# AC servo motor, 400 W

**Who and why**
- Our drives brand supplies builders of robot arms, placement heads and machine feeds. They need a compact motor for our existing amplifier, flange and cables.
- 60,000 a year.

**Performance**
- 400 W at 200 V AC: 1.27 N m at 3,000 rpm; 4.8 N m peak; 6,000 rpm maximum.
- Amplifier limits: 2.8 A continuous, 10.8 A peak.
- Position absolute within one turn, 17 bits, error within 5 arc minutes; 5 V supply, RS-485.
- Shaft carries 250 N sideways at the middle of its usable length and 68 N along its axis, either way.
- Bearing fatigue life 20,000 h at 3,000 rpm under those loads.

**Must fit**
- Flange 60 mm square; pilot 50 h7, 3 mm high; four 5.5 mm holes on a 70 mm circle, M5 screws driven from behind.
- Shaft 14 h6, 30 mm long, 25 mm usable; 5 × 5 × 20 mm key; M5 end thread, 12 mm deep.
- Power plug, from above: two rows of four 2 × 0.4 mm blades, 3 mm pitch, rows 6 mm apart; M1.6 screws on 20.4 × 13.6 mm. The front row serves brake models; this one has no brake.
- Encoder plug, from above: two rows of four 0.6 × 0.3 mm pins, 1.7 mm pitch, rows 2 mm apart; M1.6 screws on 16.4 × 7.7 mm.

**Size and mass**
- At most 110 mm behind the mounting face and 45 mm above the shaft axis, without plugs.
- At most 1.5 kg.

**Environment**
- IP65 with plugs fitted.
- Housing may reach 100 °C; the motor must report overheating.

**Maker**
- A motor factory with winding, machining, grinding, press, moulding, painting and electronics lines, and regular suppliers of castings, forgings, extrusions, sheet metal, heat treatment, plating, magnets, bearings, cable and rubber parts.

The designer's answer:

## What the shaft and the amplifier ask

Stations are millimetres behind the mounting face.

- Rated power: 1.27 N m × 314 rad/s = 399 W.
- The side load acts at station −17.5. With bearing centres at 5.5 and 70.5, the front bearing carries 250 × 88/65 = 338 N and the rear one 88 N.
- Peak torque must come from 10.8 A, so at least 0.44 N m/A is needed, plus something for saturation.

## Design decisions

**1. Torque in a short body: twelve slots, ten poles, one coil a tooth.** A distributed winding crosses several teeth at each end and spends length on copper that makes no torque. Here each coil turns tightly round one 4.2 mm tooth. The core is 130 sheets of 0.35 mm, 45.5 mm long. Four coils of 41 turns in series make a phase. I estimate 0.50 N m/A with cold magnets, so rated torque takes 2.5 A and the peak 9.6 A before saturation.

**2. A closed stator ring, wound by needle.** Separate teeth would take more copper, but bring twelve joints into the magnetic path and the bore. The closed ring stays round under a shrink fit. Its price is an empty lane in each slot, a little over 1.3 mm wide, for a 1.2 mm needle. Potting resin fills the lane, parts the phases and carries heat outward.

**3. An extruded frame between two cast ends.** A one-piece die-cast body needs draft: 64.5 mm at 1.5° is 1.7 mm a side, over half of the frame's 3 mm wall at the flats. An extrusion has none, and its corner channels clear the M5 mounting screws. Flange and bracket carry ribs, pockets and bearing seats, which suit A380 castings. The frame is 6063-T6.

**4. One set of long screws.** Four M3 × 73 screws clamp bracket, frame and flange. The mounting screws own the corners, so the long ones stand in a pinwheel beside them, with two cover screws between. At 0.8 N m each pulls about 0.8/(0.2 × 0.003) = 1.3 kN. Dowels clock both ends. All these screws lie outside the O-rings.

**5. A stator that stays tight when hot.** The core is 0.09 mm larger than its 54 mm bore. At 150 °C the frame grows about 0.16 mm and the core drops in. With both at 100 °C, aluminium has outgrown steel by about 0.05 mm, which leaves 0.04 mm of grip. A 2 mm pin clocks the core.

**6. A rotor that holds its magnets and runs smoothly.** Twenty magnets sit in two rows between the ribs of two sintered cores, bonded, under a 0.2 mm glass wrap. At 6,000 rpm each pulls outward with 0.0034 kg × 0.0143 m × 628² = 19 N. Twelve slots and ten poles cog every 6°, so the rows are set 3° apart and largely cancel. The running gap is 0.45 mm.

**7. Front bearing locked, rear bearing sliding.** A 6202 is held both ways, so the shaft end stays put while the aluminium frame outgrows the shaft. The rear bearing slides against a 60 N wave washer. It must pass through the 32.4 mm stator bore on the rotor: a 6201, 32 mm outside, would leave 0.2 mm a side; the 28 mm 6001 leaves 2.2 mm.

**8. A C45 shaft.** Bending at the front bearing is 250 N × 23 mm on 15 mm diameter, 17 MPa. At the keyseat's inner end, behind the M5 hole, the 11 mm circle beside it sees only 18 MPa at peak torque.

**9. An encoder without bearings of its own.** A self-contained encoder would add bearings and a coupling. Instead, a glass disc sits on the shaft's tail. Tracks centred to 0.005 mm and 0.005 mm of hub play at 12 mm radius give 0.010/12 rad, about 3 arc minutes. A picked shim sets the 0.6 mm optical gap. The hub has no key; the commutation zero is measured and stored.

**10. Two sockets on top.** The power socket sits over a window in the frame, and resin runs through slots in its keel to anchor it. The encoder socket is turned 15°, so that a cable led forward veers away from the power plug.

**11. Water kept out.** O-rings of 1 mm cord, squeezed by a quarter, seal the three spigots and the power socket. A lip seal runs on a hardened 17 mm collar, at 5.3 m/s at top speed. The encoder socket is bonded by tongue and groove.

**12. A thermistor between two coils.** The amplifier sees current, not heat, and couldn't tell a hot winding from a cool one. So a 2 mm glass thermistor in a polyimide sleeve lies between two coil ends, with 0.2 mm of resin on either side. Its 10 kΩ at 25 °C fall to 0.41 kΩ at 120 °C, where the alarm is set. Under a 1 kΩ resistor on 3.3 V that reads 3.3 × 0.41/1.41 = 0.96 V; 5 °C cooler it reads 1.04 V, which the encoder's processor can easily tell apart.

## Making 60,000 a year

- Die-cast, then turned, drilled and tapped: flange, rear bracket.
- Extruded, sawn, bored, milled and painted: frame. The earth seat stays bare.
- Progressive dies: sheets, blades, pins.
- Moulded: end insulators, optics holder, cover; both sockets over their contacts.
- Pressed and sintered: rotor cores, whose ribs taper so that they leave the die whole.
- Cold-formed, turned and ground: shaft. Headed and rolled: long screws.
- Turned: collar, disc hub.
- Creased from film: slot liners. Die-cut: label.
- Etched and drilled: connection board, encoder board.
- Bought: bearings, seals, magnets, wire, resin, code disc, detector, emitter, thermistor, the encoder board's chips, inserts and standard screws.

## Wires

- Three 0.5 mm² leads run from the power blades through the window and a notch in the connection board, and are soldered on its open rear face. The board joins the 24 coil ends in star.
- The first blade is earth. Its lead ends in a lug under an M3 screw on the frame.
- Five thin leads run from the encoder socket down a well to a plug on the encoder board, with a loop of slack so that the cover can be held aside.
- Two thin leads run from the thermistor through a hole in the connection board and one in the rear bracket, pass outside the optics holder, and are soldered near the encoder board's rim.

## Order of assembly and service

1. Bond the sheets; fit insulators and liners; wind; solder the connection board.
2. Heat the frame and drop the stator in from the rear.
3. Fit the earth lug and power socket, solder the leads, test every joint, lower the thermistor between its coils, then pot.
4. Build the rotor with its rear bearing; press it into the flange's front bearing; add collar and seal.
5. Guide the rotor into the stator with a fixture, since the magnets pull sideways.
6. Draw the thermistor's leads through the bracket; fit washer, bracket and long screws.
7. Fit optics, shim, hub and board; solder the thermistor's leads; plug in the harness; lock the rotor with direct current and store its zero.
8. Fit cover, key and label.

Two screws open the encoder. The power socket is potted in, so it is replaced with the stator. So is the thermistor, whose leads must be unsoldered before the encoder board comes off. A disturbed hub needs its zero measured again.

## Check against the brief

- **Rated torque and 2.8 A:** 2.5 A estimated, but 2.8 A with the magnets at 100 °C, where they lose about 9%; heating to be tested.
- **Peak torque and 10.8 A:** to be tested. Only 1.2 A is left for saturation, and about 0.2 A with hot magnets, so a field calculation must first settle turns and core length.
- **6,000 rpm:** to be tested. Back-EMF is 0.50/3 × 628 × √3 = 181 V between lines, so little torque remains there on 200 V.
- **Position:** 17-bit detector met. The leads suit 5 V and RS-485, and the board carries a regulator, a processor and a line driver, but their circuit and program are not worked out, so both are to be tested. About 3 arc minutes calculated, to be tested. The other 2 are 0.007 mm at the track; the tail's run-out, the rear bearing's play under side load and the detector's error must be shown to fit in that.
- **250 N side load:** met. Bending at the keyseat's end is 18 MPa too; tripled for the notch, it and the torsion combine to about 110 MPa, where C45 bears some 250 MPa in fatigue.
- **68 N axial load:** strength met: a pull puts 128 N on the front bearing, which bears 1.9 kN, and a push, less the preload, only 8 N on the collar's press fit, which holds about 0.8 kN. A push above the 60 N preload takes up the front bearing's play and moves the disc toward the detector; this is to be worked out and tested, or the preload raised above 68 N.
- **Bearing life:** met by calculation. P = 0.56 × 338 + 2.3 × (68 + 60) = 484 N; with a 7.65 kN rating that gives 22,000 h, even at the table's highest thrust factor; the one for this load, about 1.9, leaves room for a preload above 68 N. Grease life is to be tested.
- **Flange, shaft and plug interfaces:** met as drawn: pilot 50 × 3 mm, 5.5 mm holes on 70 mm, shaft 14 × 30 mm, thread M5 × 12 mm, contacts and plug screws at the brief's spacings. The encoder pad overhangs one corner channel and leaves a straight 4 mm key little over 0.1 mm, so that screw wants a ball-ended key. Between the keyseat and the shaft's centre hole, about 0.9 mm of steel remains.
- **Length:** met, 95.5 of 110 mm. **Height above the axis:** met, 37.5 of 45 mm.
- **Mass:** met, 1.30 of 1.5 kg.
- **IP65:** to be tested, above all the thin shaft lip.
- **100 °C housing:** to be tested. The winding may then be only 20 °C hotter before the alarm, yet sheds 48 W at 2.8 A; that heat path must be worked out. The NBR shaft lip, good for about 100 °C, warms itself further and must become FKM. The overheating report is to be tested too: the thermistor touches on only two of the twelve coils, so its alarm must also be proved in a stall that heats the others, and its insulation from the winding at high voltage. The encoder connector is good for only 105 °C, and the PET slot liners, not the class F resin, limit the winding.
- **60,000 a year:** processes chosen for it; tooling not costed.

design.py (build123d, millimetres) builds the pieces and their assembly, and ends with product, the parts list, where each made piece names the folder of its shop programs. Its other words: bodies: what moves as one, the first standing still; joins: how the copies of a body hold; joints: a tree, each at 0 in the pose drawn; flexible: thin and springy; cables: drawn only; order: each copy with the way it comes from, and how far; show: about six seconds of the product at work; stands: false if it is held, hung or bolted down; mounted: what a wall, door or bench holds; in_place: wound, tied or threaded where it sits; carries: the load of its use; yearly: how many are made in a year; spec: the ratings, loads, sizes and flows of such a product; drives: what moves each axis; tools: tool points with their payload. Part 1 of 2:

FILE: design.py
"""AC servo motor: 400 W, 200 V, 60 mm flange, 12 slots, 10 poles, 17-bit optical encoder.

Pieces on the motor's axis are drawn as seen from behind: z runs rearward, y is up.
A "station" (names that end in _AT) is a distance rearward from the mounting face.
The two sockets are drawn upright: x to the right, y rearward, z up.
"""
from functools import cache
from math import cos, radians, sin, tan

from build123d import *


# ---- Outer section, shared by flange neck, frame, bracket and cover
SIZE = 60
HALF = SIZE / 2
LEDGE = 20  # axis to the walls of the four corner channels
CHANNEL_R, EDGE_R = 5, 2
CAST_STOCK, CAST_DRAFT = 0.5, 1.5
LEAD_IN = 0.4
SLIP, COVER_SLIP = 0.04, 0.2  # come off a spigot's diameter, in a bored seat and in the moulded cover

# ---- Stations
EAR, FRAME_AT, BRACKET_AT, COVER_AT, REAR_AT = 6, 8.5, 73, 77, 95.5
FRAME_L, BRACKET_T, COVER_L = BRACKET_AT - FRAME_AT, COVER_AT - BRACKET_AT, REAR_AT - COVER_AT

# ---- Mounting face: IEC 60072 type flange, pilot 50 h7, four holes on a 70 circle
CORNER_R, MOUNT_PCD, MOUNT_D, MOUNT_CSK = 4.5, 70, 5.5, 6.1
PILOT_D, PILOT_H = 50, 3
RELIEF_ID, RELIEF_D, RELIEF_DEPTH = 50.6, 59.2, 0.2
POCKET_RI, POCKET_RO, POCKET_DEPTH, POCKET_RIB = 20.3, 23.7, 4, 7
CORING_RO, CORING_AT, CORING_RIB, RIB_AT = 24.4, 3.5, 2.5, 10  # ribbed back of the flange

# ---- Spigots and their O-rings
FRONT_BORE, STATOR_D, REAR_BORE = 53, 54, 57
SPIGOT_L, SPIGOT_RI, SKIRT_RI = 3, 25.2, 26.8  # inside the bracket's spigots for the cover and for the frame
REAR_BORE_L = SPIGOT_L + 0.2
CORD, GROOVE_W, GROOVE_DEPTH, GROOVE_LAND = 1, 1.4, 0.75, 0.6  # the cord is squeezed by a quarter

# ---- Four tie screws in a pinwheel; two cover screws in the lobes between them
WHEEL_A, WHEEL_B = 16.5, 26.5
TIE_HOLES = [(WHEEL_A, WHEEL_B), (-WHEEL_B, WHEEL_A), (-WHEEL_A, -WHEEL_B), (WHEEL_B, -WHEEL_A)]
COVER_HOLES, COVER_CORES = ([(-x, y) for x, y in TIE_HOLES[k::2]] for k in (0, 1))
TIE_M, TIE_L, TIE_CLEAR, TIE_TAP, TIE_DRILL = 3, 73, 3.4, 5.5, 6.5
TIE_WIRE, TIE_THREAD, TIE_HEAD, TIE_HEAD_H, TIE_KEY, TIE_SOCKET = 2.7, 9, 5.5, 2.6, 2.5, 1.5
COVER_M, COVER_SCREW_L, COVER_CLEAR, TIP_ROOM = 2.5, 12, 2.9, 1.8
TIE_CSK = 3.6  # leads the long screws into their threads

# ---- Dowels that clock flange and bracket on the frame, and the pin that clocks the stator in it
DOWEL_SPOT, DOWEL_D, DOWEL_L, DOWEL_TIGHT, DOWEL_DRILL, DOWEL_SLIP, DOWEL_CSK = COVER_CORES[1], 2.5, 8, 2.48, 2.3, 2.6, 3.1
CLOCK_PIN_D, CLOCK_PIN_R, CLOCK_PIN_AT, CLOCK_HOLE, CLOCK_NOTCH, CLOCK_TOOTH = 2, 27.4, 58.5, 2.05, 2.15, 8

# ---- Bearings: 6202 locked in the flange, 6001 sliding in the bracket
FRONT_BEARING, REAR_BEARING = (15, 35, 11, 21.4), (12, 28, 8, 17.1)  # bore, outside, width, inner ring
REAR_BEARING_AT, WAVE_GAP = 66.5, 1
CLIP_D, CLIP_W, CLIP_T, CLIP_GROOVE, BOSS_AT = 36, 2.3, 1.2, 1.3, 13.3  # snap ring SB 35
BOSS_D, DISH, HOLDER_PILOT = 31.4, 1.2, 14
SEAL_D, SEAL_AT, COLLAR_D, COLLAR_L, COLLAR_GRIP = 22, -0.3, 17, 4.5, 0.03

# ---- Shaft: end 14 h6 x 30 with an M5 centre, DIN 332-D
END_D, END_L, END_USE, END_M, END_TAP, END_DRILL, CENTRE_D = 14, 30, 25, 5, 12, 16, 8.2
KEY_W, KEY_L, KEY_BACK, KEY_DEPTH, KEY_GRIP = 5, 20, 2, 3, 0.02  # DIN 6885 A in a P9 seat, facing down
SHOULDER_D, SEAT_D, SEAT_GRIP, BEARING_GRIP = 20, 16, 0.03, 0.01
TAIL_D, TAIL_AT, TAIL_END, HUB_M, TAIL_TAP, TAIL_DRILL = 6, 75, 82, 3, 6, 7.5
UNDERCUT_W, UNDERCUT = 1, 0.2

# ---- Stator core
SLOTS, SHEET, SHEETS, STACK_AT, STATOR_CLOCK = 12, 0.35, 130, 19.4, 7.5
STACK = SHEETS * SHEET
STACK_END = STACK_AT + STACK
SHRINK, BORE_D = 0.09, 32.4  # 0.04 of the shrink fit is left with the frame at 100 C
TOOTH_W, SLOT_IN, SLOT_OUT, SLOT_TOP, SLOT_MOUTH = 4.2, 16.9, 24.2, 24.5, 2
SLOT_R, TIP_R, KNEE_R = 0.45, 0.25, 1
PEG_R, PEG_HOLE, PEG_D, PEG_L, PEG_TEETH = 25.2, 1.5, 1.3, 1.5, (0, 5, 7)  # unevenly spaced: insulators and board fit one way only

# ---- Insulation: the liners wrap the teeth's tips, and lap both insulators by 2
LINER, LINER_LAP, LINER_LIP, LINER_PLAY = 0.2, 2, 16.35, 0.15
CAP_T, CAP_D, CAP_PLAY, CROWN_R, GUARD_W, GUARD_H = 2.4, 52, 0.05, 0.4, 6.4, 4.3
POST_W, POST_T, POST_H, SLIT_Y, GUIDE_D, GUIDE_L, GUIDE_R = 6, 1.6, 5.4, 1.7, 1.2, 2, 24.9

# ---- Winding: nested layers that leave a lane of 1.3 in each slot for the winder's 1.2 needle; resin fills it and parts the phases
WIRE, WIRE_OD = 0.53, 0.6  # bare, and the most over grade 2 enamel, IEC 60317
LAYERS = [(0, 10), (0.5, 10.5), (0, 10), (3.5, 10.5)]  # innermost and outermost place of each layer
TURNS = round(sum(last - first + 1 for first, last in LAYERS))

# ---- Connection board and potting
RING_AT, RING_T, RING_OD, RING_ID, COIL_HOLE, LEAD_OUT, GUIDE_NOTCH = STACK_END + POST_H, 1, 51, 33, 0.9, 0.5, 1.3
PHASE_SLOT, PHASE_NOTCH_W, PHASE_NOTCH_R, PHASE_HOLE = 3.5, 7, 21.6, 1.2  # the leads come up between teeth 3 and 4
PHASE_SPOTS = [(20.2, -2.6), (18.4, 0), (20.2, 2.6)]  # U, V, W: along that slot's middle, and across it
POT_AT, POT_STEP_AT, POT_END, POT_D = 11.8, BOSS_AT + 0.2, 73.9, 53

# ---- Thermistor between the coil ends of teeth 4 and 5; its leads pass the connection board and the bracket
SENSOR_SLOT, SENSOR_R, SENSOR_AT, SENSOR_D, SENSOR_L, SENSOR_PASS, SENSOR_PAD_R = 4.5, 22, 66, 2, 4, 2.6, 19.4

# ---- Rotor
POLES, ROTOR_AT, CORE_AF, CORE_L, SKEW = 10, 17.5, 26, 24, 3
MAGNET_W, MAGNET_D, MAGNET_PLAY, RIB_D, WRAP_D = 7.8, 31.1, 0.1, 28.4, 31.5
MAGNET_CHAMFER, RIB_R = 0.6, 0.2  # the magnets' feet are chamfered, so that the ribs between them widen toward the root
INDEX_R, INDEX_D, INDEX_H, INDEX_PLAY = 10.8, 2.4, 1, 0.1  # a stud and a dimple on each core set the skew

# ---- Encoder
HUB_D, HUB_FLANGE, HUB_AT, DISC_AT, HUB_SCREW_L = 10, 16, 76.5, 84.2, 8
SHIM_D, SHIM_BORE, SHIM_T = 5.9, 3.1, 0.5  # DIN 988, picked from 0.1 to 1 to set the optical gap
DISC_D, DISC_BORE, DISC_T, TRACK_R, OPTIC_GAP = 29, 8, 1, 12, 0.6
DISC_PLAY = 0.04  # room to centre the tracks on the hub's bore before the glue sets
HOLDER_D, HOLDER_WALL, HOLDER_PEG, HOLDER_PEG_D = 37, 1.2, (0, 20.5), 1.5
CRUSH_R, CRUSH_GRIP = 0.4, 0.02  # three ribs centre the holder's pilot without play
HOLDER_HOLES, HOLDER_M = [(-21.5, 0), (21.5, 0)], 2
BOARD_AT, BOARD_T, BOARD_D, BOARD_HOLE, BOARD_CLEAR = 86.7, 1, 41, 7, 2.4
POST_R, POST_D, POST_PILOT, POST_DEPTH = 17.8, 4.6, 1.8, 6.5
BOARD_SCREWS = [(POST_R * cos(radians(a)), POST_R * sin(radians(a))) for a in (90, 210, 330)]
BOARD_PEGS = [(POST_R * cos(radians(a)), POST_R * sin(radians(a))) for a in (240, 20)]
BOARD_PEG_D, BOARD_PEG_HOLES = 1.5, (1.55, 1.65)  # the peg by the detector places the board, the other keeps it from turning
LEAD_HOLE = 0.8
LED_D, LED_RIM, LED_H, LED_PITCH, LED_AT, LED_LEG_R = 4.7, 5.4, 4.5, 2.54, 79, 16  # TO-46
HEADER, HEADER_SIZE, PLUG_OUT = (11, 0.5), (7, 5.35, 3.2), 2  # the board's header, which opens upward
PROCESSOR, DRIVER, REGULATOR = ((-9.5, 3), (5, 5, 0.9)), ((-9.5, -4), (3, 3, 0.9)), ((-5, -9), (2.9, 2.8, 1.1))  # place and size
BOARD_FLAT, BOARD_FLAT_TURN = 18.6, 50  # lets the harness pass

# ---- Cover
BLOCK_H, DRUM_D, DRUM_R, COVER_WALL, COVER_DRAFT = 7.2, 46, 1.5, 1.8, 1
NOTCH_R, NOTCH_H = 3.1, 3.3
TOWER_X, TOWER_END, WEB_R, WEB_AT = 8, 14.6, 4, 4.8  # the well's housing under the pad

# ---- Encoder socket
SIGNAL_X, SIGNAL_AT, SIGNAL_TURN = -14.4, 85.2, -15
PAD_L, PAD_W, PAD_R, PAD_LOW, PAD_TOP, PLATE_T = 20.6, 11.8, 2.1, 27.2, 30.8, 1.2
INSERT_PITCH, INSERT_M, INSERT_D, INSERT_L = (16.4, 7.7), 1.6, 2.6, 3
INSERT_CLEAR = 2.8  # the inserts grip in the cover, and pass the socket's plate with play
SHROUD_L, SHROUD_W, SHROUD_H, MOUTH_L, MOUTH_W = 9.6, 6.6, 5.5, 8, 4.6
WELL_L, WELL_FRONT, WELL_REAR = 8, 2.4, 4.1
GLUE_LAND, GLUE_W, GLUE_DEPTH, GLUE_GAP = 0.5, 0.8, 0.65, 0.12  # tongue and groove all round the well
DIMPLES, DIMPLE_SIZE = [(2 * k + 0.5, -4.1) for k in (-1, 0, 1)], (1.5, 0.8, 0.4)
PIN_T, PIN_W, PIN_TOP, PIN_TAIL = 0.3, 0.6, 3.8, 2.8
PINS = [(1.7 * (k - 1.5), y) for y in (-1, 1) for k in range(4)]

# ---- Power socket
POWER_X, POWER_AT = 7.7, 62.5
BASE_L, BASE_W, BASE_T, BASE_R, BASE_PITCH = 25, 18.4, 2.5, 1.6, (20.4, 13.6)  # four M1.6 inserts take the plug's screws
HOOD_CORNER, PRY_SIZE = 1, (0.6, 3.6, 1.7)
HOOD_L, HOOD_W, HOOD_TOP, BAY_L, BAY_W, BAY_PITCH, BAY_FLOOR = 14.4, 12.6, 6, 12.8, 4.5, 6, 1.8
BLADE_T, BLADE_W, BLADE_TOP, SPARE_FOOT = 0.4, 2, 5.6, 0.7
EYE, EYE_D = (0.7, -1.2), 1  # the tail's solder eye, set back from the stator core
BLADES = [3 * (k - 1.5) for k in range(4)]  # earth, U, V, W
WINDOW_L, WINDOW_W, WINDOW_R, LEDGE_R, RING_LAND = 14.4, 12.8, 3.1, 1.6, 1.2
SOCKET_RING = (WINDOW_L + 2 * RING_LAND, WINDOW_W + 2 * RING_LAND, WINDOW_R + RING_LAND)
RIM_PLAY, RIM_T, RIM_H = 0.1, 0.8, 1  # the rim that centres the socket in the window
KEEL_X, KEEL_Y, KEEL_T, KEEL_H = (-3.4, 6.6), 1, 1, 2.4  # the resin runs through the keel's slots and rivets the socket down
KEEL_SLOTS, KEEL_SLOT, KEEL_SLOT_Z = (-1.4, 1.6, 4.6), (2.2, 1), -1.1
EARTH_SPOT, EARTH_DEPTH, EARTH_M, EARTH_L, EARTH_HEAD, EARTH_HEAD_H = (4.1, -3.3), 1.5, 3, 4, 5.5, 1
LUG_T, LUG_TURN, BARREL_D, BARREL, LOCK_D, LOCK_T = 0.5, 5, 1.9, (3.2, 5.4), 6, 0.4

# ---- Leads
POWER_LEAD_D, SIGNAL_LEAD_D = 1.2, 0.6  # 0.5 and 0.08 mm2
LEAD_BEND, LEAD_DIP, LEAD_LEVEL_R = 3 * POWER_LEAD_D, (26.3, 68), 23  # radius and station under the window; radius where a phase lead levels out
WELL_EXIT, LOOP_AT, LOOP_STEP = (87.8, 15.8), 89.8, 0.75  # station and height where the harness leaves the well; its loop's lowest level
HARNESS_LOOP = [(5, 13.6), (-6, 12), (-12.5, 2), (-7, -8), (1, -5), (2.5, 3.5)]

LABEL_L, LABEL_W, LABEL_R, LABEL_T, LABEL_AT = 34, 14, 1, 0.1, 42

UP = (Align.CENTER, Align.CENTER, Align.MIN)
DOWN = (Align.CENTER, Align.CENTER, Align.MAX)
CUT = Mode.SUBTRACT


# ---------------------------------------------------------------- sketches and contours
def turn(point, angle):
    c, s = cos(radians(angle)), sin(radians(angle))
    return (point[0] * c - point[1] * s, point[0] * s + point[1] * c)


def lean(depth, angle):
    """What a draft angle takes off a side over that depth."""
    return depth * tan(radians(angle))


def half_section(points):
    """A face of (radius, z) points, to revolve about z."""
    return Plane.XZ * Face(Wire.make_polygon([(r, z, 0) for r, z in points]))


def rounded(corners):
    """A face of (x, y, radius) corners."""
    with BuildSketch(mode=Mode.PRIVATE) as sketch:
        Polygon(*[c[:2] for c in corners], align=None)
        for radius in {c[2] for c in corners} - {0}:
            spots = [Vector(c[:2]) for c in corners if c[2] == radius]
            fillet([v for v in sketch.vertices() if any((Vector(v) - p).length < 1e-6 for p in spots)], radius)
    return sketch.face()


def section_corners(inset=0):
    half, ledge = HALF - inset, LEDGE - inset
    quarter = [(half, ledge, EDGE_R - inset), (ledge, ledge, CHANNEL_R + inset), (ledge, half, EDGE_R - inset)]
    return [(*turn(c, a), c[2]) for a in (0, 90, 180, 270) for c in quarter]


def section(z=0, inset=0):
    """The square with its four corner channels."""
    return Pos(0, 0, z) * rounded(section_corners(inset))


def tile(length, width, radius, z=0, inset=0, at=(0, 0)):
    """A rounded rectangle at height z, less its draft."""
    x, y = length / 2 - inset, width / 2 - inset
    return Pos(*at, z) * rounded([(a, b, radius - inset) for a, b in ((x, y), (-x, y), (-x, -y), (x, -y))])


def arcs(inner, outer, rib, z, inset=0):
    """Four arc pockets between ribs on the diagonals."""
    with BuildSketch(Plane.XY.offset(z), mode=Mode.PRIVATE) as sketch:
        Circle(outer - inset)
        Circle(inner + inset, mode=CUT)
        for angle in (45, -45):
            Rectangle(SIZE, rib + 2 * inset, rotation=angle, mode=CUT)
        fillet(sketch.vertices(), 0.8 - inset)
    return sorted(sketch.sketch.faces(), key=lambda f: (round(f.center().X), round(f.center().Y)))


def spigot(bore, face, way, slip=SLIP):
    """Contour of a spigot with its O-ring groove, from the joint face to the tip."""
    r, root = (bore - slip) / 2, bore / 2 - GROOVE_DEPTH
    steps = [(r, 0), (r, GROOVE_LAND), (root, GROOVE_LAND), (root, GROOVE_LAND + GROOVE_W),
             (r, GROOVE_LAND + GROOVE_W), (r, SPIGOT_L - LEAD_IN), (r - LEAD_IN, SPIGOT_L)]
    return [(x, face + way * z) for x, z in steps]


FAR = 44  # beyond the corners
FRONT_SEAT, REAR_SEAT = FRONT_BEARING[1] / 2, REAR_BEARING[1] / 2
CLIP_AT = FRONT_BEARING[2] + CLIP_T - CLIP_GROOVE
FLANGE_FACE = [(SEAL_D / 2 + 0.3, -PILOT_H), (PILOT_D / 2 - LEAD_IN, -PILOT_H), (PILOT_D / 2, LEAD_IN - PILOT_H), (PILOT_D / 2, 0), (FAR, 0)]
FLANGE_BORE = [(FRONT_SEAT + LEAD_IN, BOSS_AT), (FRONT_SEAT, BOSS_AT - LEAD_IN), (FRONT_SEAT, CLIP_AT + CLIP_GROOVE),
               (CLIP_D / 2, CLIP_AT + CLIP_GROOVE), (CLIP_D / 2, CLIP_AT), (FRONT_SEAT, CLIP_AT), (FRONT_SEAT, 0),
               (SEAL_D / 2, 0), (SEAL_D / 2, 0.3 - PILOT_H)]
BOSS_END, SEAT_END = REAR_BEARING_AT - BRACKET_AT, REAR_BEARING_AT + REAR_BEARING[2] + WAVE_GAP - BRACKET_AT
BRACKET_BORE = [(REAR_SEAT + LEAD_IN, BOSS_END), (REAR_SEAT, BOSS_END + LEAD_IN), (REAR_SEAT, SEAT_END),
                (HOLDER_PILOT / 2, SEAT_END), (HOLDER_PILOT / 2, BRACKET_T - 0.3), (HOLDER_PILOT / 2 + 0.3, BRACKET_T)]
FRAME_BORE = [(REAR_BORE / 2 + 0.3, FRAME_L), (REAR_BORE / 2, FRAME_L - 0.6), (REAR_BORE / 2, FRAME_L - REAR_BORE_L),
              (STATOR_D / 2 + 0.3, FRAME_L - REAR_BORE_L), (STATOR_D / 2, FRAME_L - REAR_BORE_L - 0.4), (STATOR_D / 2, STACK_AT - FRAME_AT),
              (FRONT_BORE / 2, STACK_AT - FRAME_AT), (FRONT_BORE / 2, 0.6), (FRONT_BORE / 2 + 0.3, 0)]
TOP_FACE = Plane((-POWER_X, HALF, POWER_AT - FRAME_AT), x_dir=(-1, 0, 0), z_dir=(0, 1, 0))  # the power socket's seat on the frame
TEETH = [k * 360 / SLOTS for k in range(SLOTS)]
CLOCK_SPOT = turn((CLOCK_PIN_R, 0), STATOR_CLOCK + TEETH[CLOCK_TOOTH])
SENSOR_TURN = STATOR_CLOCK + SENSOR_SLOT * 360 / SLOTS
SENSOR_SPOT = turn((SENSOR_R, 0), SENSOR_TURN)
SENSOR_LEADS = [turn((SENSOR_R, y), SENSOR_TURN) for y in (-0.45, 0.45)]
SENSOR_PADS = [turn((SENSOR_PAD_R, y), SENSOR_TURN) for y in (-1, 1)]  # in the encoder board
DOWEL_IN, DOWEL_ROOM = DOWEL_L / 2, DOWEL_L / 2 + 0.6


def drilled(d, pitch, tap, drill, tip=140):
    """Half section of a tapped blind hole that runs toward -z."""
    core = (d - pitch) / 2
    return half_section([(0, 0), (d / 2, 0), (d / 2, -tap), (core, -tap), (core, -drill), (0, -drill - core / tan(radians(tip / 2)))])


def window_opening():
    """The rear half of the window, which goes through to the stator."""
    x, y = WINDOW_L / 2, WINDOW_W / 2
    return rounded([(x, 0, LEDGE_R), (x, y, WINDOW_R), (-x, y, WINDOW_R), (-x, 0, LEDGE_R)])


# ---------------------------------------------------------------- housing
@cache
def flange_casting():
    s, front, rear = CAST_STOCK, -PILOT_H - CAST_STOCK, BOSS_AT + CAST_STOCK
    spigot_end = FRAME_AT + SPIGOT_L + s
    with BuildPart() as casting:
        loft([tile(SIZE, SIZE, CORNER_R, -s, lean(EAR + s, CAST_DRAFT)), tile(SIZE, SIZE, CORNER_R, EAR)], ruled=True)
        loft([section(EAR, 0.02), section(FRAME_AT + s, 0.1)], ruled=True)
        revolve(half_section([(0, front), (PILOT_D / 2 + s, front), (PILOT_D / 2 + s + 0.15, -s), (0, -s)]), Axis.Z)
        revolve(half_section([(0, FRAME_AT), (FRONT_BORE / 2 + s + 0.15, FRAME_AT), (FRONT_BORE / 2 + s, spigot_end),
                              (CORING_RO + 0.2, spigot_end), (CORING_RO + 0.1, RIB_AT), (POCKET_RI - 0.1, RIB_AT),
                              (POCKET_RI - 0.3, rear), (0, rear)]), Axis.Z)
        # cored bearing seat and seal bore
        revolve(half_section([(0, front), (SEAL_D / 2 - 0.4, front), (SEAL_D / 2 - 0.7, s), (FRONT_SEAT - 0.9, s),
                              (FRONT_SEAT - 0.3, rear), (0, rear)]), Axis.Z, mode=CUT)
        # pockets in the pilot, and between the ribs behind
        for mouth, floor in zip(arcs(POCKET_RI, POCKET_RO, POCKET_RIB, front, -0.04),
                                arcs(POCKET_RI, POCKET_RO, POCKET_RIB, POCKET_DEPTH - PILOT_H, 0.3)):
            loft([mouth, floor], ruled=True, mode=CUT)
        for mouth, floor in zip(arcs(POCKET_RI, CORING_RO, CORING_RIB, RIB_AT),
                                arcs(POCKET_RI, CORING_RO, CORING_RIB, CORING_AT, 0.45)):
            loft([mouth, floor], ruled=True, mode=CUT)
    return casting.part


@cache
def make_flange():
    back = spigot(FRONT_BORE, FRAME_AT, 1)
    with BuildPart() as flange:
        add(flange_casting())
        revolve(half_section([(0, -5), (0, 15), (FAR, 15), (FAR, FRAME_AT), *back, (POCKET_RI + 1, FRAME_AT + SPIGOT_L),
                              (POCKET_RI + 1, BOSS_AT), *FLANGE_BORE, *FLANGE_FACE, (FAR, -5)]), Axis.Z, mode=CUT)
        with BuildSketch():
            Circle(RELIEF_D / 2)
            Circle(RELIEF_ID / 2, mode=CUT)
        extrude(amount=RELIEF_DEPTH, mode=CUT)
        with Locations(Plane.YX), PolarLocations(MOUNT_PCD / 2, 4, 45):
            CounterSinkHole(MOUNT_D / 2, MOUNT_CSK / 2, EAR + 1, 90)
        for x, y in TIE_HOLES:
            revolve(Pos(x, y, FRAME_AT) * drilled(TIE_M, 0.5, TIE_TAP, TIE_DRILL), Axis((x, y, 0), (0, 0, 1)), mode=CUT)
        with Locations(*[(x, y, FRAME_AT) for x, y in TIE_HOLES]):
            Cone(0, TIE_CSK / 2, TIE_CSK / 2, align=DOWN, mode=CUT)
        revolve(Pos(*DOWEL_SPOT, FRAME_AT) * drilled(DOWEL_TIGHT, DOWEL_TIGHT - DOWEL_DRILL, DOWEL_IN, DOWEL_IN + 1), Axis((*DOWEL_SPOT, 0), (0, 0, 1)), mode=CUT)
        with Locations((*DOWEL_SPOT, FRAME_AT)):
            Cone(0, DOWEL_CSK / 2, DOWEL_CSK / 2, align=DOWN, mode=CUT)
    return flange.part


@cache
def make_frame():
    with BuildPart() as frame:
        extrude(section(), FRAME_L, dir=(0, 0, 1))
        revolve(half_section([(0, FRAME_L), *FRAME_BORE, (0, 0)]), Axis.Z, mode=CUT)
        with Locations(*TIE_HOLES):
            Cylinder(TIE_CLEAR / 2, FRAME_L, align=UP, mode=CUT)
        with Locations(*[(x, y, FRAME_L) for x, y in COVER_HOLES]):
            Cylinder(COVER_CLEAR / 2, TIP_ROOM, align=DOWN, mode=CUT)  # room for the cover screws' tips
        # window for the leads, with a ledge for the earth lug
        extrude(TOP_FACE * tile(WINDOW_L, WINDOW_W, WINDOW_R), EARTH_DEPTH, dir=(0, -1, 0), mode=CUT)
        extrude(TOP_FACE * window_opening(), 9, dir=(0, -1, 0), mode=CUT)
        with Locations(TOP_FACE), Locations(EARTH_SPOT):
            Cylinder(EARTH_M / 2, 9, align=DOWN, mode=CUT)
        # a dowel hole in each end, and the seat of the stator's pin, which opens into the bore
        with Locations(Pos(*DOWEL_SPOT, FRAME_L), Pos(*DOWEL_SPOT) * Rot(180, 0, 0)):
            Cylinder(DOWEL_SLIP / 2, DOWEL_ROOM, align=DOWN, mode=CUT)
            Cone(0, DOWEL_CSK / 2, DOWEL_CSK / 2, align=DOWN, mode=CUT)
        with Locations((*CLOCK_SPOT, CLOCK_PIN_AT - FRAME_AT)):
            Cylinder(CLOCK_HOLE / 2, BRACKET_AT - CLOCK_PIN_AT, align=UP, mode=CUT)
    return frame.part


@cache
def bracket_casting():
    s = CAST_STOCK
    skirt, out, front, rear = REAR_BORE / 2 + s, STATOR_D / 2 + s, -SPIGOT_L - s, BRACKET_T + SPIGOT_L + s
    with BuildPart() as casting:
        loft([section(-s), section(BRACKET_T + s, lean(BRACKET_T + 2 * s, CAST_DRAFT))], ruled=True)
        revolve(half_section([(0, BOSS_END - s), (BOSS_D / 2, BOSS_END - s), (BOSS_D / 2 + 0.25, -s), (SKIRT_RI - 0.1, -s),
                              (SKIRT_RI + 0.1, front), (skirt, front), (skirt + 0.15, -s), (out + 0.15, BRACKET_T + s), (out, rear),
                              (SPIGOT_RI - 0.3, rear), (SPIGOT_RI - 0.5, BRACKET_T + s), (0, BRACKET_T + s)]), Axis.Z)
        # dish over the connection board, cored bearing seat and shaft hole
        revolve(half_section([(BOSS_D / 2 + 0.25, -s), (BOSS_D / 2 + 0.3, 0), (BOSS_D / 2 + 1.2, DISH), (SKIRT_RI - 1.1, DISH),
                              (SKIRT_RI - 0.13, 0), (SKIRT_RI - 0.1, -s)]), Axis.Z, mode=CUT)
        revolve(half_section([(0, BOSS_END - s), (REAR_SEAT - 0.3, BOSS_END - s), (REAR_SEAT - 0.8, SEAT_END - s),
                              (HOLDER_PILOT / 2 - 0.4, SEAT_END - s), (HOLDER_PILOT / 2 - 0.65, rear), (0, rear)]), Axis.Z, mode=CUT)
    return casting.part


@cache
def make_rear_bracket():
    front, rear = spigot(REAR_BORE, 0, -1), spigot(STATOR_D, BRACKET_T, 1, COVER_SLIP)
    with BuildPart() as bracket:
        add(bracket_casting())
        revolve(half_section([(0, -9), (FAR, -9), (FAR, 0), *front, (BOSS_D / 2 + 2, -SPIGOT_L), (BOSS_D / 2 + 2, BOSS_END), *BRACKET_BORE,
                              (SPIGOT_RI, BRACKET_T), (SPIGOT_RI, BRACKET_T + SPIGOT_L), *rear[::-1], (FAR, BRACKET_T), (FAR, 9), (0, 9)]), Axis.Z, mode=CUT)
        for spots, d in ((TIE_HOLES, TIE_CLEAR), (COVER_HOLES, COVER_M), (HOLDER_HOLES, HOLDER_M), ([HOLDER_PEG], HOLDER_PEG_D), ([DOWEL_SPOT], DOWEL_TIGHT), ([SENSOR_SPOT], SENSOR_PASS)):
            with Locations(*spots):
                Cylinder(d / 2, BRACKET_T, align=UP, mode=CUT)
    return bracket.part


def tie_contour(thread_d):
    """A through bolt: the shank keeps the wire's size, and the thread is rolled up from it."""
    head, wire, tip = TIE_HEAD / 2, TIE_WIRE / 2, thread_d / 2
    rolled = [(tip, TIE_THREAD - TIE_L), (wire, TIE_THREAD + 0.3 - TIE_L)] if tip > wire else []
    return [(0, -TIE_L), (wire - 0.2, -TIE_L), (tip, 0.35 - TIE_L), *rolled, (wire, -0.15), (wire + 0.15, 0), (head - 0.2, 0), (head, 0.2),
            (head, TIE_HEAD_H - 0.6), (head - 0.25, TIE_HEAD_H - 0.2), (head - 0.7, TIE_HEAD_H), (0, TIE_HEAD_H)]


@cache
def make_tie_screw():
    with BuildPart() as screw:
        revolve(half_section(tie_contour(TIE_M)), Axis.Z)
        with BuildSketch(Plane.XY.offset(TIE_HEAD_H)):
            RegularPolygon(TIE_KEY / 2, 6, major_radius=False)
        extrude(amount=-TIE_SOCKET, mode=CUT)
    return screw.part


PAD = Plane((-SIGNAL_X, 0, SIGNAL_AT - COVER_AT), x_dir=(-cos(radians(SIGNAL_TURN)), 0, sin(radians(SIGNAL_TURN))), z_dir=(0, 1, 0))


@cache
def cover_room():
    mouth, drum, step, end = STATOR_D / 2, DRUM_D / 2 - COVER_WALL, BLOCK_H - COVER_WALL, COVER_L - COVER_WALL
    with BuildPart() as room:
        revolve(half_section([(0, 0), (mouth + 0.3, 0), (mouth, 0.5), (mouth, SPIGOT_L), (mouth - 0.1, step - 0.8), (mouth - 0.9, step),
                              (drum + 0.7, step), (drum + 0.2, step + 0.5), (drum, end - 0.6), (drum - 0.6, end), (0, end)]), Axis.Z)
        # opens the step into the well
        with BuildSketch():
            Circle(mouth - 0.9)
            with Locations((-SIGNAL_X - 0.4, 0)):
                Rectangle(WELL_L - 1.6, SIZE, align=(Align.CENTER, Align.MIN), mode=Mode.INTERSECT)
        extrude(amount=SIGNAL_AT - COVER_AT)
    return room.part


def well_outline(z, inset=0):
    return tile(WELL_L, WELL_FRONT + WELL_REAR, 1.2, z, inset, (0, (WELL_REAR - WELL_FRONT) / 2))


def glue_band(z, inset=0):
    """The groove round the well; with an inset, the tongue that lies in it."""
    return well_outline(z, inset - GLUE_LAND - GLUE_W) - well_outline(z, -inset - GLUE_LAND)


@cache
def cover_well():
    with BuildPart() as well:
        loft([PAD * well_outline(PAD_TOP), PAD * well_outline(8, 0.25)], ruled=True)
    return well.part


def notch(x, y, z):
    """The relief over a tie screw's head, open toward its corner."""
    return Pos(0, 0, z) * rounded([(x - NOTCH_R, y - NOTCH_R, NOTCH_R), (x + 5, y - NOTCH_R, 0), (x + 5, y + 5, 0), (x - NOTCH_R, y + 5, 0)])


def tower(z, inset):
    return Pos(0, 0, z) * rounded([(TOWER_X + inset, 8, 0), (LEDGE - 0.15 - inset, 8, 0), (LEDGE - 0.15 - inset, PAD_LOW + 0.3, 0), (TOWER_X + inset, PAD_LOW + 0.3, 0)])


@cache
def make_encoder_cover():
    drum = DRUM_D / 2
    with BuildPart() as cover:
        loft([section(), section(BLOCK_H, lean(BLOCK_H, COVER_DRAFT))], ruled=True)
        fillet(cover.faces().sort_by(Axis.Z)[-1].edges(), 0.5)
        with Locations((0, 0, BLOCK_H)):
            Cone(drum + lean(COVER_L - BLOCK_H, COVER_DRAFT), drum, COVER_L - BLOCK_H, align=UP)
        fillet(cover.faces().sort_by(Axis.Z)[-1].edges(), DRUM_R)
        for angle in (0, 90, 180, 270):
            extrude(Rot(0, 0, angle) * notch(WHEEL_A, WHEEL_B, 0), NOTCH_H, dir=(0, 0, 1), mode=CUT)
        # pad of the encoder socket, on a tower, with a blend under its overhang
        loft([tower(BLOCK_H - 1, 0), tower(TOWER_END, 0.15)], ruled=True)
        loft([PAD * tile(PAD_L, PAD_W, PAD_R, PAD_LOW, -0.07), PAD * tile(PAD_L, PAD_W, PAD_R, PAD_TOP)], ruled=True)
        with BuildSketch(Plane.XY.offset(WEB_AT)):
            with Locations((LEDGE - 1, PAD_LOW - WEB_R)):
                Rectangle(WEB_R + 0.8, WEB_R + 0.2, align=Align.MIN)
            with Locations((LEDGE - 0.35 + WEB_R, PAD_LOW - WEB_R + 0.05)):
                Circle(WEB_R, mode=CUT)
        extrude(amount=TOWER_END - WEB_AT - 0.3)
        with Locations((WHEEL_A, WHEEL_B)):
            Cylinder(NOTCH_R - 0.1, NOTCH_H - 0.05, align=UP, mode=CUT)
        add([cover_room(), cover_well()], mode=CUT)
        extrude(PAD * glue_band(PAD_TOP), GLUE_DEPTH, dir=(0, -1, 0), mode=CUT)
        with Locations(*COVER_HOLES):
            Cone(COVER_CLEAR / 2, COVER_CLEAR / 2 + 0.08, BLOCK_H, align=UP, mode=CUT)
        with Locations(*COVER_CORES):
            Cone(1.9, 1.8, BLOCK_H - COVER_WALL, align=UP, mode=CUT)
        with Locations(PAD.offset(PAD_TOP)), GridLocations(*INSERT_PITCH, 2, 2):
            Cylinder(INSERT_D / 2, INSERT_L - PLATE_T + 0.8, align=DOWN, mode=CUT)
    return cover.part


@cache
def make_label():
    with BuildPart() as label:
        extrude(tile(LABEL_L, LABEL_W, LABEL_R), LABEL_T, dir=(0, 0, 1))
    return label.part


# ---------------------------------------------------------------- stator
def slot_corners(inset=0, start=BORE_D / 2 - 0.6):
    """The slot that lies along x: from its mouth round one tooth's tip, along the flank and the yoke, and back by the next tooth."""
    half = 180 / SLOTS
    c, s = cos(radians(half)), sin(radians(half))
    gap, side, low, high, top = SLOT_MOUTH / 2 - inset, TOOTH_W / 2 + inset, SLOT_IN + inset, SLOT_OUT - inset, SLOT_TOP - inset
    lower = [(start, -gap, 0), ((low - gap * s) / c, -gap, TIP_R + inset), (*turn((low, side), -half), SLOT_R - inset),
             (*turn((high, side), -half), SLOT_R - inset), (top, (top * c - high) / s, KNEE_R - inset)]
    return [*lower, *[(x, -y, r) for x, y, r in lower[::-1]]]


def slots(inset=0):
    """All twelve, between teeth of which the first points along x."""
    return [Rot(0, 0, a + 180 / SLOTS) * rounded(slot_corners(inset)) for a in TEETH]


PEGS, GUIDES = ([turn((r, 0), TEETH[k]) for k in PEG_TEETH] for r in (PEG_R, GUIDE_R))
CLOCK_NOTCH_SPOT = turn((CLOCK_PIN_R, 0), TEETH[CLOCK_TOOTH])


@cache
def make_lamination():
    with BuildPart() as lamination:
        with BuildSketch():
            Circle((STATOR_D + SHRINK) / 2)
            Circle(BORE_D / 2, mode=CUT)
            add(slots(), mode=CUT)
            with Locations(*PEGS):
                Circle(PEG_HOLE / 2, mode=CUT)
            with Locations(CLOCK_NOTCH_SPOT):
                Circle(CLOCK_NOTCH / 2, mode=CUT)
        extrude(amount=SHEET)
    return lamination.part


LINER_L = STACK + 2 * LINER_LAP


@cache
def make_slot_liner():
    with BuildPart() as liner:
        extrude(rounded(slot_corners(0, LINER_LIP) + slot_corners(LINER, LINER_LIP)[::-1]), LINER_L, dir=(0, 0, 1))
    return liner.part


COIL_IN, COIL_OUT = SLOT_IN + LINER, SLOT_OUT - LINER
COIL_ENDS = [(COIL_OUT + WIRE_OD / 2 + 0.05, y) for y in (-SLIT_Y, SLIT_Y)]  # start and finish


@cache
def liner_rooms():
    """What the liners' ends take out of an insulator; guards and posts reach over them and keep them in."""
    with BuildPart() as rooms:
        extrude(slots(-CAP_PLAY), LINER_LAP + LINER_PLAY, dir=(0, 0, 1))
    return rooms.part


@cache
def make_end_insulator():
    side, bore, post = TOOTH_W / 2 - CAP_PLAY, BORE_D / 2, (COIL_OUT + POST_T / 2, 0)
    with BuildPart() as insulator:
        Cylinder(CAP_D / 2, LINER_LAP, align=UP)
        with BuildPart(mode=Mode.PRIVATE) as tooth:
            # crown under the coil's end, guard at the bore, and a post whose two slits hold the wire's ends upright
            crown = rounded([(side, 0, 0), (side, CAP_T, CROWN_R - 0.02), (-side, CAP_T, CROWN_R - 0.02), (-side, 0, 0)])
            extrude(Plane.YZ.offset(COIL_IN) * crown, COIL_OUT - COIL_IN + 0.1, dir=(1, 0, 0))
            with Locations((COIL_IN - 0.7, 0)):
                Box(1.4, GUARD_W, GUARD_H, align=UP)
            loft([tile(POST_T, POST_W, 0.3, LINER_LAP, at=post), tile(POST_T, POST_W, 0.3, POST_H, 0.04, post)], ruled=True)
            with BuildSketch(Plane.XY.offset(CAP_T + 0.1)), Locations(*[(x - WIRE_OD, y) for x, y in COIL_ENDS]):
                SlotOverall(3 * WIRE_OD, WIRE_OD)
            extrude(amount=POST_H, mode=CUT)
        with PolarLocations(0, SLOTS):
            add(tooth.solids())
        add(liner_rooms(), mode=CUT)
        Cone(bore, bore + lean(GUARD_H, 0.6), GUARD_H, align=UP, mode=CUT)
        with Locations(*PEGS):
            Cylinder(PEG_D / 2, PEG_L, align=DOWN)
        # these guides enter the board's notches before the wires reach their holes
        for x, y in GUIDES:
            guide = [(0, 0), (GUIDE_D / 2, 0), (GUIDE_D / 2, GUIDE_L - 0.4), (GUIDE_D / 2 - 0.25, GUIDE_L), (0, GUIDE_L)]
            revolve(Pos(x, y, POST_H) * half_section(guide), Axis((x, y, 0), (0, 0, 1)))
    return insulator.part


def bent(corners):
    """Straights and arcs through (corner, bend radius)."""
    edges, here = [], corners[0][0]
    for (before, _), (corner, radius), (after, _) in zip(corners, corners[1:], corners[2:]):
        a, b = (corner - before).normalized(), (after - corner).normalized()
        back = radius * tan(radians(a.get_angle(b) / 2))
        edges += [Edge.make_line(here, corner - a * back), Edge.make_tangent_arc(corner - a * back, a, corner + b * back)]
        here = corner + b * back
    return Wire(edges + [Edge.make_line(here, corners[-1][0])])


def build(layer):
    """How high the winding stands on the liner, up to and with that layer."""
    return WIRE_OD * (1 + layer * sin(radians(60)))


def coil_lap(x, high):
    """Once round the tooth and both insulators, at that height over the liner."""
    return Plane.YZ.offset(x) * tile(TOOTH_W + 2 * (LINER + high), STACK + 2 * (CAP_T + high), CROWN_R + high)


@cache
def coil_hull():
    """All within the outermost turns, with the wire's two ends. z = 0 is the middle of the stack."""
    edge, full, top = WIRE_OD / 3, build(len(LAYERS) - 2), build(len(LAYERS) - 1)
    steps = [(COIL_IN, full - edge), (COIL_IN + edge, full), (COIL_IN + LAYERS[-1][0] * WIRE_OD + edge, top), (COIL_OUT - edge, top), (COIL_OUT, top - edge)]
    with BuildPart() as hull:
        loft([coil_lap(*step) for step in steps], ruled=True)
        for (x, y), high in zip(COIL_ENDS, (build(0) - 0.15, top - 0.55)):
            z, tip = STACK / 2 + CAP_T + high, STACK / 2 + POST_H + RING_T + LEAD_OUT
            with BuildSketch(Plane((x - 1, y, z), z_dir=(1, 0, 0))):
                Circle(WIRE / 2)
            sweep(path=bent([(Vector(x - 1, y, z), 0), (Vector(x, y, z), 0.5), (Vector(x, y, tip), 0)]))
    return hull.part


@cache
def make_coil():
    """The turns are drawn as one body"""
    edge = WIRE_OD / 3
    with BuildPart() as coil:
        add(coil_hull())
        loft([coil_lap(COIL_IN, edge), coil_lap(COIL_IN + edge, 0), coil_lap(COIL_OUT - edge, 0), coil_lap(COIL_OUT, edge)], ruled=True, mode=CUT)
    return coil.part


PHASE_TURN = PHASE_SLOT * 360 / SLOTS
COIL_HOLES = [turn(end, a) for a in TEETH for end in COIL_ENDS]
PHASE_PADS = [turn(p, PHASE_TURN) for p in PHASE_SPOTS]


@cache
def connection_outline():
    """The board's rim, with a notch for each guide and a wide one that the phase leads are drawn through."""
    with BuildSketch(mode=Mode.PRIVATE) as outline:
        Circle(RING_OD / 2)
        with Locations(*[Rot(0, 0, TEETH[k]) * Pos(GUIDE_R + 1, 0) for k in PEG_TEETH]):
            SlotOverall(2 + GUIDE_NOTCH, GUIDE_NOTCH, mode=CUT)
        add(Rot(0, 0, PHASE_TURN) * tile(10, PHASE_NOTCH_W, 0.5, at=(PHASE_NOTCH_R + 5, 0)), mode=CUT)
    return outline.face()


@cache
def make_connection_board():
    with BuildPart() as board:
        with BuildSketch():
            add(connection_outline())
            Circle(RING_ID / 2, mode=CUT)
            with Locations(*COIL_HOLES):
                Circle(COIL_HOLE / 2, mode=CUT)
            with Locations(*PHASE_PADS):
                Circle(PHASE_HOLE / 2, mode=CUT)
            with Locations(turn((SENSOR_R, 0), SENSOR_TURN - STATOR_CLOCK)):
                Circle(SENSOR_PASS / 2, mode=CUT)  # the thermistor goes in through the board
        extrude(amount=RING_T)
    return board.part


# Places in the stator, where z is the station
CLOCK = Rot(0, 0, STATOR_CLOCK)
SEAT = Pos(0, 0, FRAME_AT) * TOP_FACE.location
INSULATORS = [CLOCK * Pos(0, 0, STACK_AT) * Rot(180, 0, 0), CLOCK * Pos(0, 0, STACK_END)]
COIL_PLACES = [CLOCK * Rot(0, 0, a) * Pos(0, 0, STACK_AT + STACK / 2) for a in TEETH]
LUG = Pos(*EARTH_SPOT, -EARTH_DEPTH) * Rot(0, 0, LUG_TURN)


def phase_way(k):
    """From a blade's eye down the window, between two posts and through the board's notch, to lie on its pad on the rear face."""
    (along, across), level = PHASE_SPOTS[k], RING_AT + RING_T + POWER_LEAD_D / 2
    eye = (SEAT * Pos(BLADES[k + 1], BAY_PITCH / 2 + EYE[0] + 0.4, EYE[1] - 0.7)).position
    corners = [Vector(*turn((r, across), STATOR_CLOCK + PHASE_TURN), z) for r, z in (LEAD_DIP, (LEAD_LEVEL_R, level), (along, level))]
    return bent([(p, LEAD_BEND) for p in (eye, *corners)])


def earth_way():
    """From the lug's barrel round the window's corner to the first blade's eye."""
    side, eye = BLADES[0] - BLADE_T / 2 - POWER_LEAD_D / 2, BAY_PITCH / 2 + EYE[0]
    places = [LUG * Pos(0.3 - BARREL[1], 0, BARREL_D / 2), LUG * Pos(side - EARTH_SPOT[0] - 0.3, 0, BARREL_D / 2), Pos(side, eye, EYE[1])]
    return bent([((SEAT * p).position, LEAD_BEND) for p in places])


@cache
def make_potting():
    """Filled epoxy, drawn in under vacuum after the last joint is soldered. It fills the slots' lanes and the window, and buries coil ends, board, leads and tails.
    Its tool is a mandrel in the bore and a plain cap at each end; a rubber plug in the rear one holds the thermistor by its leads."""
    bore, front, rear, step = BORE_D / 2 + 0.03, STACK_AT - LINER_LAP, STACK_END + LINER_LAP, BRACKET_AT - REAR_BORE_L - 0.4
    with BuildPart(mode=Mode.PRIVATE) as window:
        extrude(SEAT * tile(WINDOW_L, WINDOW_W, WINDOW_R, SPARE_FOOT), EARTH_DEPTH + SPARE_FOOT, dir=(0, -1, 0))
        extrude(SEAT * window_opening(), 8, dir=(0, -1, 0))
        Cylinder((STATOR_D + SHRINK) / 2, STACK_END, align=UP, mode=CUT)
        Cylinder(CAP_D / 2, REAR_AT, align=UP, mode=CUT)
    with BuildPart() as potting:
        extrude([CLOCK * Pos(0, 0, front) * slot for slot in slots(LINER)], LINER_L, dir=(0, 0, 1))
        Cylinder(bore, REAR_AT, align=UP, mode=CUT)
        revolve(half_section([(bore, POT_STEP_AT), (POCKET_RI + 0.3, POT_STEP_AT), (POCKET_RI + 0.5, POT_AT), (FRONT_BORE / 2, POT_AT),
                              (FRONT_BORE / 2, front), (bore, front)]), Axis.Z)
        revolve(half_section([(bore, rear), (CAP_D / 2, rear), (CAP_D / 2, STACK_END), (STATOR_D / 2, STACK_END), (STATOR_D / 2, step), (POT_D / 2 + 0.1, step),
                              (POT_D / 2, POT_END - 1.1), (POT_D / 2 - 1, POT_END), (bore + 0.8, POT_END), (bore, POT_END - 1.1)]), Axis.Z)
        add(window.part)
        # all that it is cast round
        add([place * coil_hull() for place in COIL_PLACES], mode=CUT)
        add([place * make_end_insulator() for place in INSULATORS], mode=CUT)
        add(CLOCK * Pos(0, 0, RING_AT) * make_connection_board(), mode=CUT)
        add(Pos(*CLOCK_SPOT, CLOCK_PIN_AT) * make_dowel(CLOCK_PIN_D), mode=CUT)
        add(Pos(*SENSOR_SPOT, SENSOR_AT) * make_thermistor(), mode=CUT)
        with Locations(*[(x, y, SENSOR_AT + SENSOR_L) for x, y in SENSOR_LEADS]):
            Cylinder(SIGNAL_LEAD_D / 2 + 0.05, REAR_AT, align=UP, mode=CUT)
        add([SEAT * part for part in (power_housing(), *power_contacts()[:len(BLADES)], LUG * make_earth_lug())], mode=CUT)
        with Locations(SEAT * LUG):
            Cylinder(LOCK_D / 2 + 0.03, LUG_T + LOCK_T + EARTH_HEAD_H + 0.02, align=UP, mode=CUT)
        for way in (*map(phase_way, range(len(PHASE_SPOTS))), earth_way()):
            with BuildSketch(Plane(way @ 0, z_dir=way % 0)):
                Circle(POWER_LEAD_D / 2 + 0.05)
            sweep(path=way, mode=CUT)
    return potting.part


# ---------------------------------------------------------------- rotor
def journal(d, free, shoulder):
    """Contour of a ground seat from its free end, with a lead-in, to the undercut at its shoulder."""
    way, r = (1 if shoulder > free else -1), d / 2
    return [(r - LEAD_IN, free), (r, free + way * LEAD_IN), (r, shoulder - way * UNDERCUT_W), (r - UNDERCUT, shoulder - way * UNDERCUT_W), (r - UNDERCUT, shoulder)]


SHAFT_FRONT = [(END_D / 2 - LEAD_IN, -END_L), (END_D / 2, LEAD_IN - END_L), (END_D / 2, END_USE - END_L - 0.1), (END_D / 2 + 0.1, END_USE - END_L),
               *journal(FRONT_BEARING[0] + BEARING_GRIP, END_USE - END_L, FRONT_BEARING[2])[1:], (SHOULDER_D / 2, FRONT_BEARING[2])]
SHAFT_REAR = [*journal(TAIL_D - 0.01, TAIL_END, TAIL_AT), *journal(REAR_BEARING[0] + BEARING_GRIP, TAIL_AT, REAR_BEARING_AT),
              *journal(SEAT_D + SEAT_GRIP, REAR_BEARING_AT, ROTOR_AT), (SHOULDER_D / 2, ROTOR_AT)]
KEY_PLANE = Plane((0, KEY_DEPTH - END_D / 2, KEY_BACK + KEY_L / 2 - END_L), x_dir=(0, 0, 1), z_dir=(0, -1, 0))


@cache
def make_shaft():
    """z is the station."""
    with BuildPart() as shaft:
        revolve(half_section([(0, -END_L), *SHAFT_FRONT, *SHAFT_REAR[::-1], (0, TAIL_END)]), Axis.Z)
        revolve(Pos(0, 0, -END_L) * Rot(180, 0, 0) * drilled(END_M, 0.8, END_TAP, END_DRILL), Axis.Z, mode=CUT)
        revolve(half_section([(0, -END_L), (CENTRE_D / 2, -END_L), (0, CENTRE_D / 2 / tan(radians(30)) - END_L)]), Axis.Z, mode=CUT)
        revolve(Pos(0, 0, TAIL_END) * drilled(HUB_M, 0.5, TAIL_TAP, TAIL_DRILL), Axis.Z, mode=CUT)
        with BuildSketch(KEY_PLANE):
            SlotOverall(KEY_L, KEY_W - KEY_GRIP)
        extrude(amount=KEY_W, mode=CUT)
    return shaft.part


@cache
def make_key():
    with BuildPart() as key:
        with BuildSketch():
            SlotOverall(KEY_L, KEY_W)
        extrude(amount=KEY_W)
        chamfer(key.faces().filter_by(Axis.Z).edges(), 0.25)
    return key.part


COLLAR_BORE = FRONT_BEARING[0] + BEARING_GRIP - COLLAR_GRIP
COLLAR = [(COLLAR_BORE / 2 + 0.2, 0), (COLLAR_D / 2 - 0.3, 0), (COLLAR_D / 2, 0.5), (COLLAR_D / 2, COLLAR_L),
          (COLLAR_BORE / 2 + 0.2, COLLAR_L), (COLLAR_BORE / 2, COLLAR_L - 0.3), (COLLAR_BORE / 2, 0.2)]


@cache
def make_collar():
    with BuildPart() as collar:
        revolve(half_section(COLLAR), Axis.Z)
    return collar.part


def core_outline(bore):
    """Ten flats for the magnets, between ribs whose flanks follow the magnets' chamfers."""
    foot, rise = (MAGNET_W + MAGNET_PLAY) / 2 - MAGNET_CHAMFER, (MAGNET_D - CORE_AF) / 2
    with BuildSketch(mode=Mode.PRIVATE) as outline:
        Circle(RIB_D / 2)
        with PolarLocations(CORE_AF / 2, POLES):
            Polygon((0, -foot), (rise, -foot - rise), (rise, foot + rise), (0, foot), align=None, mode=CUT)
        fillet(outline.vertices(), RIB_R)
        Circle(bore / 2, mode=CUT)
    return outline.face()


@cache
def make_rotor_core(bore=SEAT_D):
    """Two cores meet with their top faces, each one's stud in the other's dimple."""
    stud, dimple = (turn((INDEX_R, 0), SKEW / 2 + a) for a in (90, -90))
    r, taper = INDEX_D / 2, lean(INDEX_H, 10)
    with BuildPart() as core:
        extrude(core_outline(bore), CORE_L, dir=(0, 0, 1))
        with Locations(Pos(0, 0, CORE_L), Rot(180, 0, 0)):
            Cone(SEAT_D / 2, SEAT_D / 2 + LEAD_IN, LEAD_IN, align=DOWN, mode=CUT)
        with Locations((*stud, CORE_L)):
            Cone(r, r - taper, INDEX_H, align=UP)
        with Locations((*dimple, CORE_L)):
            Cone(r + INDEX_PLAY / 2 - 1.2 * taper, r + INDEX_PLAY / 2, 1.2 * INDEX_H, align=DOWN, mode=CUT)
    return core.part


@cache
def make_magnet():
    with BuildPart() as magnet:
        with BuildSketch():
            Circle(MAGNET_D / 2)
            with Locations((CORE_AF / 2, 0)):
                Rectangle(MAGNET_D, MAGNET_W, align=(Align.MIN, Align.CENTER), mode=Mode.INTERSECT)
        extrude(amount=CORE_L)
        chamfer(magnet.edges().filter_by(Axis.Z).group_by(Axis.X)[0], MAGNET_CHAMFER)
    return magnet.part


def ring(bore, outside, length):
    with BuildPart() as part:
        revolve(half_section([(bore / 2, 0), (outside / 2, 0), (outside / 2, length), (bore / 2, length)]), Axis.Z)
    return part.part


@cache
def make_magnet_wrap():
    return ring(MAGNET_D, WRAP_D, 2 * CORE_L)

@cache
def make_balance_putty():
    with BuildPart() as putty:
        revolve(half_section([(10.6, 0), (12.8, 0), (12.3, 0.6), (11.1, 0.6)]), Axis.Z, 35)
    return putty.part


# ---------------------------------------------------------------- encoder
HUB_END, HUB_SEAT = DISC_AT + DISC_T + 0.2 - HUB_AT, DISC_AT - HUB_AT
HUB_FLOOR, HUB_SPIGOT = TAIL_END + SHIM_T - HUB_AT, (DISC_BORE - DISC_PLAY) / 2
HUB_OUTSIDE = [(HUB_D / 2 - 0.3, 0), (HUB_D / 2, 0.3), (HUB_D / 2, HUB_SEAT - 1), (HUB_FLANGE / 2, HUB_SEAT - 1), (HUB_FLANGE / 2, HUB_SEAT),
               (HUB_SPIGOT, HUB_SEAT), (HUB_SPIGOT, HUB_END - 0.3), (HUB_SPIGOT - 0.3, HUB_END)]
HUB_INSIDE = [(TIE_CLEAR / 2, HUB_END), (TIE_CLEAR / 2, HUB_FLOOR), (TAIL_D / 2, HUB_FLOOR), (TAIL_D / 2, 0.3), (TAIL_D / 2 + 0.3, 0)]


@cache
def make_disc_hub():
    with BuildPart() as hub:
        revolve(half_section(HUB_OUTSIDE + HUB_INSIDE), Axis.Z)
    return hub.part


@cache
def make_code_disc():
    return ring(DISC_BORE, DISC_D, DISC_T)


@cache
def make_gap_shim():
    return ring(SHIM_BORE, SHIM_D, SHIM_T)


HOLDER_H, LED_SEAT = BOARD_AT - COVER_AT, LED_AT - COVER_AT


@cache
def make_optics_holder():
    r, w, draft = HOLDER_D / 2, HOLDER_WALL, lean(HOLDER_H, 0.6)
    with BuildPart() as holder:
        # floor with its pilot, and the dust ring that carries the board
        revolve(half_section([(HUB_D / 2 + 0.5, -w), (HOLDER_PILOT / 2 - 0.38, -w), (HOLDER_PILOT / 2 - 0.08, 0.3 - w), (HOLDER_PILOT / 2 - 0.08, 0), (r + draft, 0),
                              (r, HOLDER_H), (r - w + draft, HOLDER_H), (r - w, w + 0.4), (r - w - 0.4, w), (HUB_D / 2 + 0.6, w)]), Axis.Z)
        with BuildSketch():
            with Locations(*[(x * 0.92, y) for x, y in HOLDER_HOLES]):
                SlotOverall(8.6, 5.2)
            with Locations(HOLDER_PEG):
                Circle(2.6)
        extrude(amount=w)
        with Locations(HOLDER_PEG):
            Cylinder(HOLDER_PEG_D / 2 - 0.1, 1.5, align=DOWN)
        with PolarLocations(HOLDER_PILOT / 2 + CRUSH_GRIP - CRUSH_R, 3, 90):
            Cylinder(CRUSH_R, w - 0.4, align=DOWN)
        with Locations(*BOARD_SCREWS):
            Cone(POST_D / 2 + draft, POST_D / 2, HOLDER_H, align=UP)
        with Locations(*BOARD_PEGS):
            Cone(1.2 + draft, 1.2, HOLDER_H, align=UP)
        with Locations(*[(x, y, HOLDER_H) for x, y in BOARD_PEGS]):
            Cylinder(BOARD_PEG_D / 2, BOARD_T, align=UP)
        with Locations(*[(x, y, HOLDER_H + BOARD_T) for x, y in BOARD_PEGS]):
            Cone(BOARD_PEG_D / 2, BOARD_PEG_D / 2 - 0.3, 0.4, align=UP)
        with Locations((0, -TRACK_R)):
            Cone(LED_RIM / 2 + 1.1, LED_RIM / 2 + 1.05, LED_SEAT + 2.8, align=UP)
        with Locations(*[(x, y, HOLDER_H) for x, y in BOARD_SCREWS]):
            Cone(POST_PILOT / 2 - 0.03, POST_PILOT / 2 + 0.03, POST_DEPTH, align=DOWN, mode=CUT)
        with Locations(*HOLDER_HOLES):
            Cylinder(HOLDER_M / 2 + 0.2, w, align=UP, mode=CUT)
        # seat of the emitter, and a slot for its legs
        with Locations((0, -TRACK_R, LED_SEAT)):
            Cylinder(LED_RIM / 2 + 0.08, 3, align=UP, mode=CUT)
        with Locations((0, -TRACK_R - 1.8, w)):
            Box(LED_PITCH + 0.9, 5, 4, align=UP, mode=CUT)
    return holder.part


LED_LEGS = [(x, -LED_LEG_R) for x in (-LED_PITCH / 2, LED_PITCH / 2)]


@cache
def make_emitter():
    """The can stands on z = 0; its legs are formed round the disc's rim and up through the board."""
    top = BOARD_AT + BOARD_T + 0.6 - LED_AT
    with BuildPart() as emitter:
        Cylinder(LED_D / 2, LED_H, align=UP)
        fillet(emitter.edges().sort_by(Axis.Z)[-1], 1.2)
        Cylinder(LED_RIM / 2, 0.3, align=UP)
        for x, y in LED_LEGS:
            way = [(Vector(x, 0, 0.5), 0), (Vector(x, 0, -0.5), 0.3), (Vector(x, y + TRACK_R, -0.5), 0.6), (Vector(x, y + TRACK_R, top), 0)]
            with BuildSketch(Plane(way[0][0])):
                Circle(0.2)
            sweep(path=bent(way))
    return emitter.part


@cache
def make_detector():
    with BuildPart() as detector:
        Box(7, 5, BOARD_AT - DISC_AT - DISC_T - OPTIC_GAP, align=DOWN)
    return detector.part


@cache
def make_chip(width, depth, high):
    with BuildPart() as chip:
        Box(width, depth, high, align=UP)
    return chip.part


@cache
def make_encoder_board():
    with BuildPart() as board:
        with BuildSketch():
            Circle(BOARD_D / 2)
            Circle(BOARD_HOLE / 2, mode=CUT)
            with PolarLocations(BOARD_FLAT + 2, 1, BOARD_FLAT_TURN):
                Rectangle(4, BOARD_D, mode=CUT)
            with Locations(*BOARD_SCREWS):
                Circle(BOARD_CLEAR / 2, mode=CUT)
            for peg, hole in zip(BOARD_PEGS, BOARD_PEG_HOLES):
                with Locations(peg):
                    Circle(hole / 2, mode=CUT)
            with Locations(*LED_LEGS, *SENSOR_PADS):
                Circle(LEAD_HOLE / 2, mode=CUT)
        extrude(amount=BOARD_T)
    return board.part
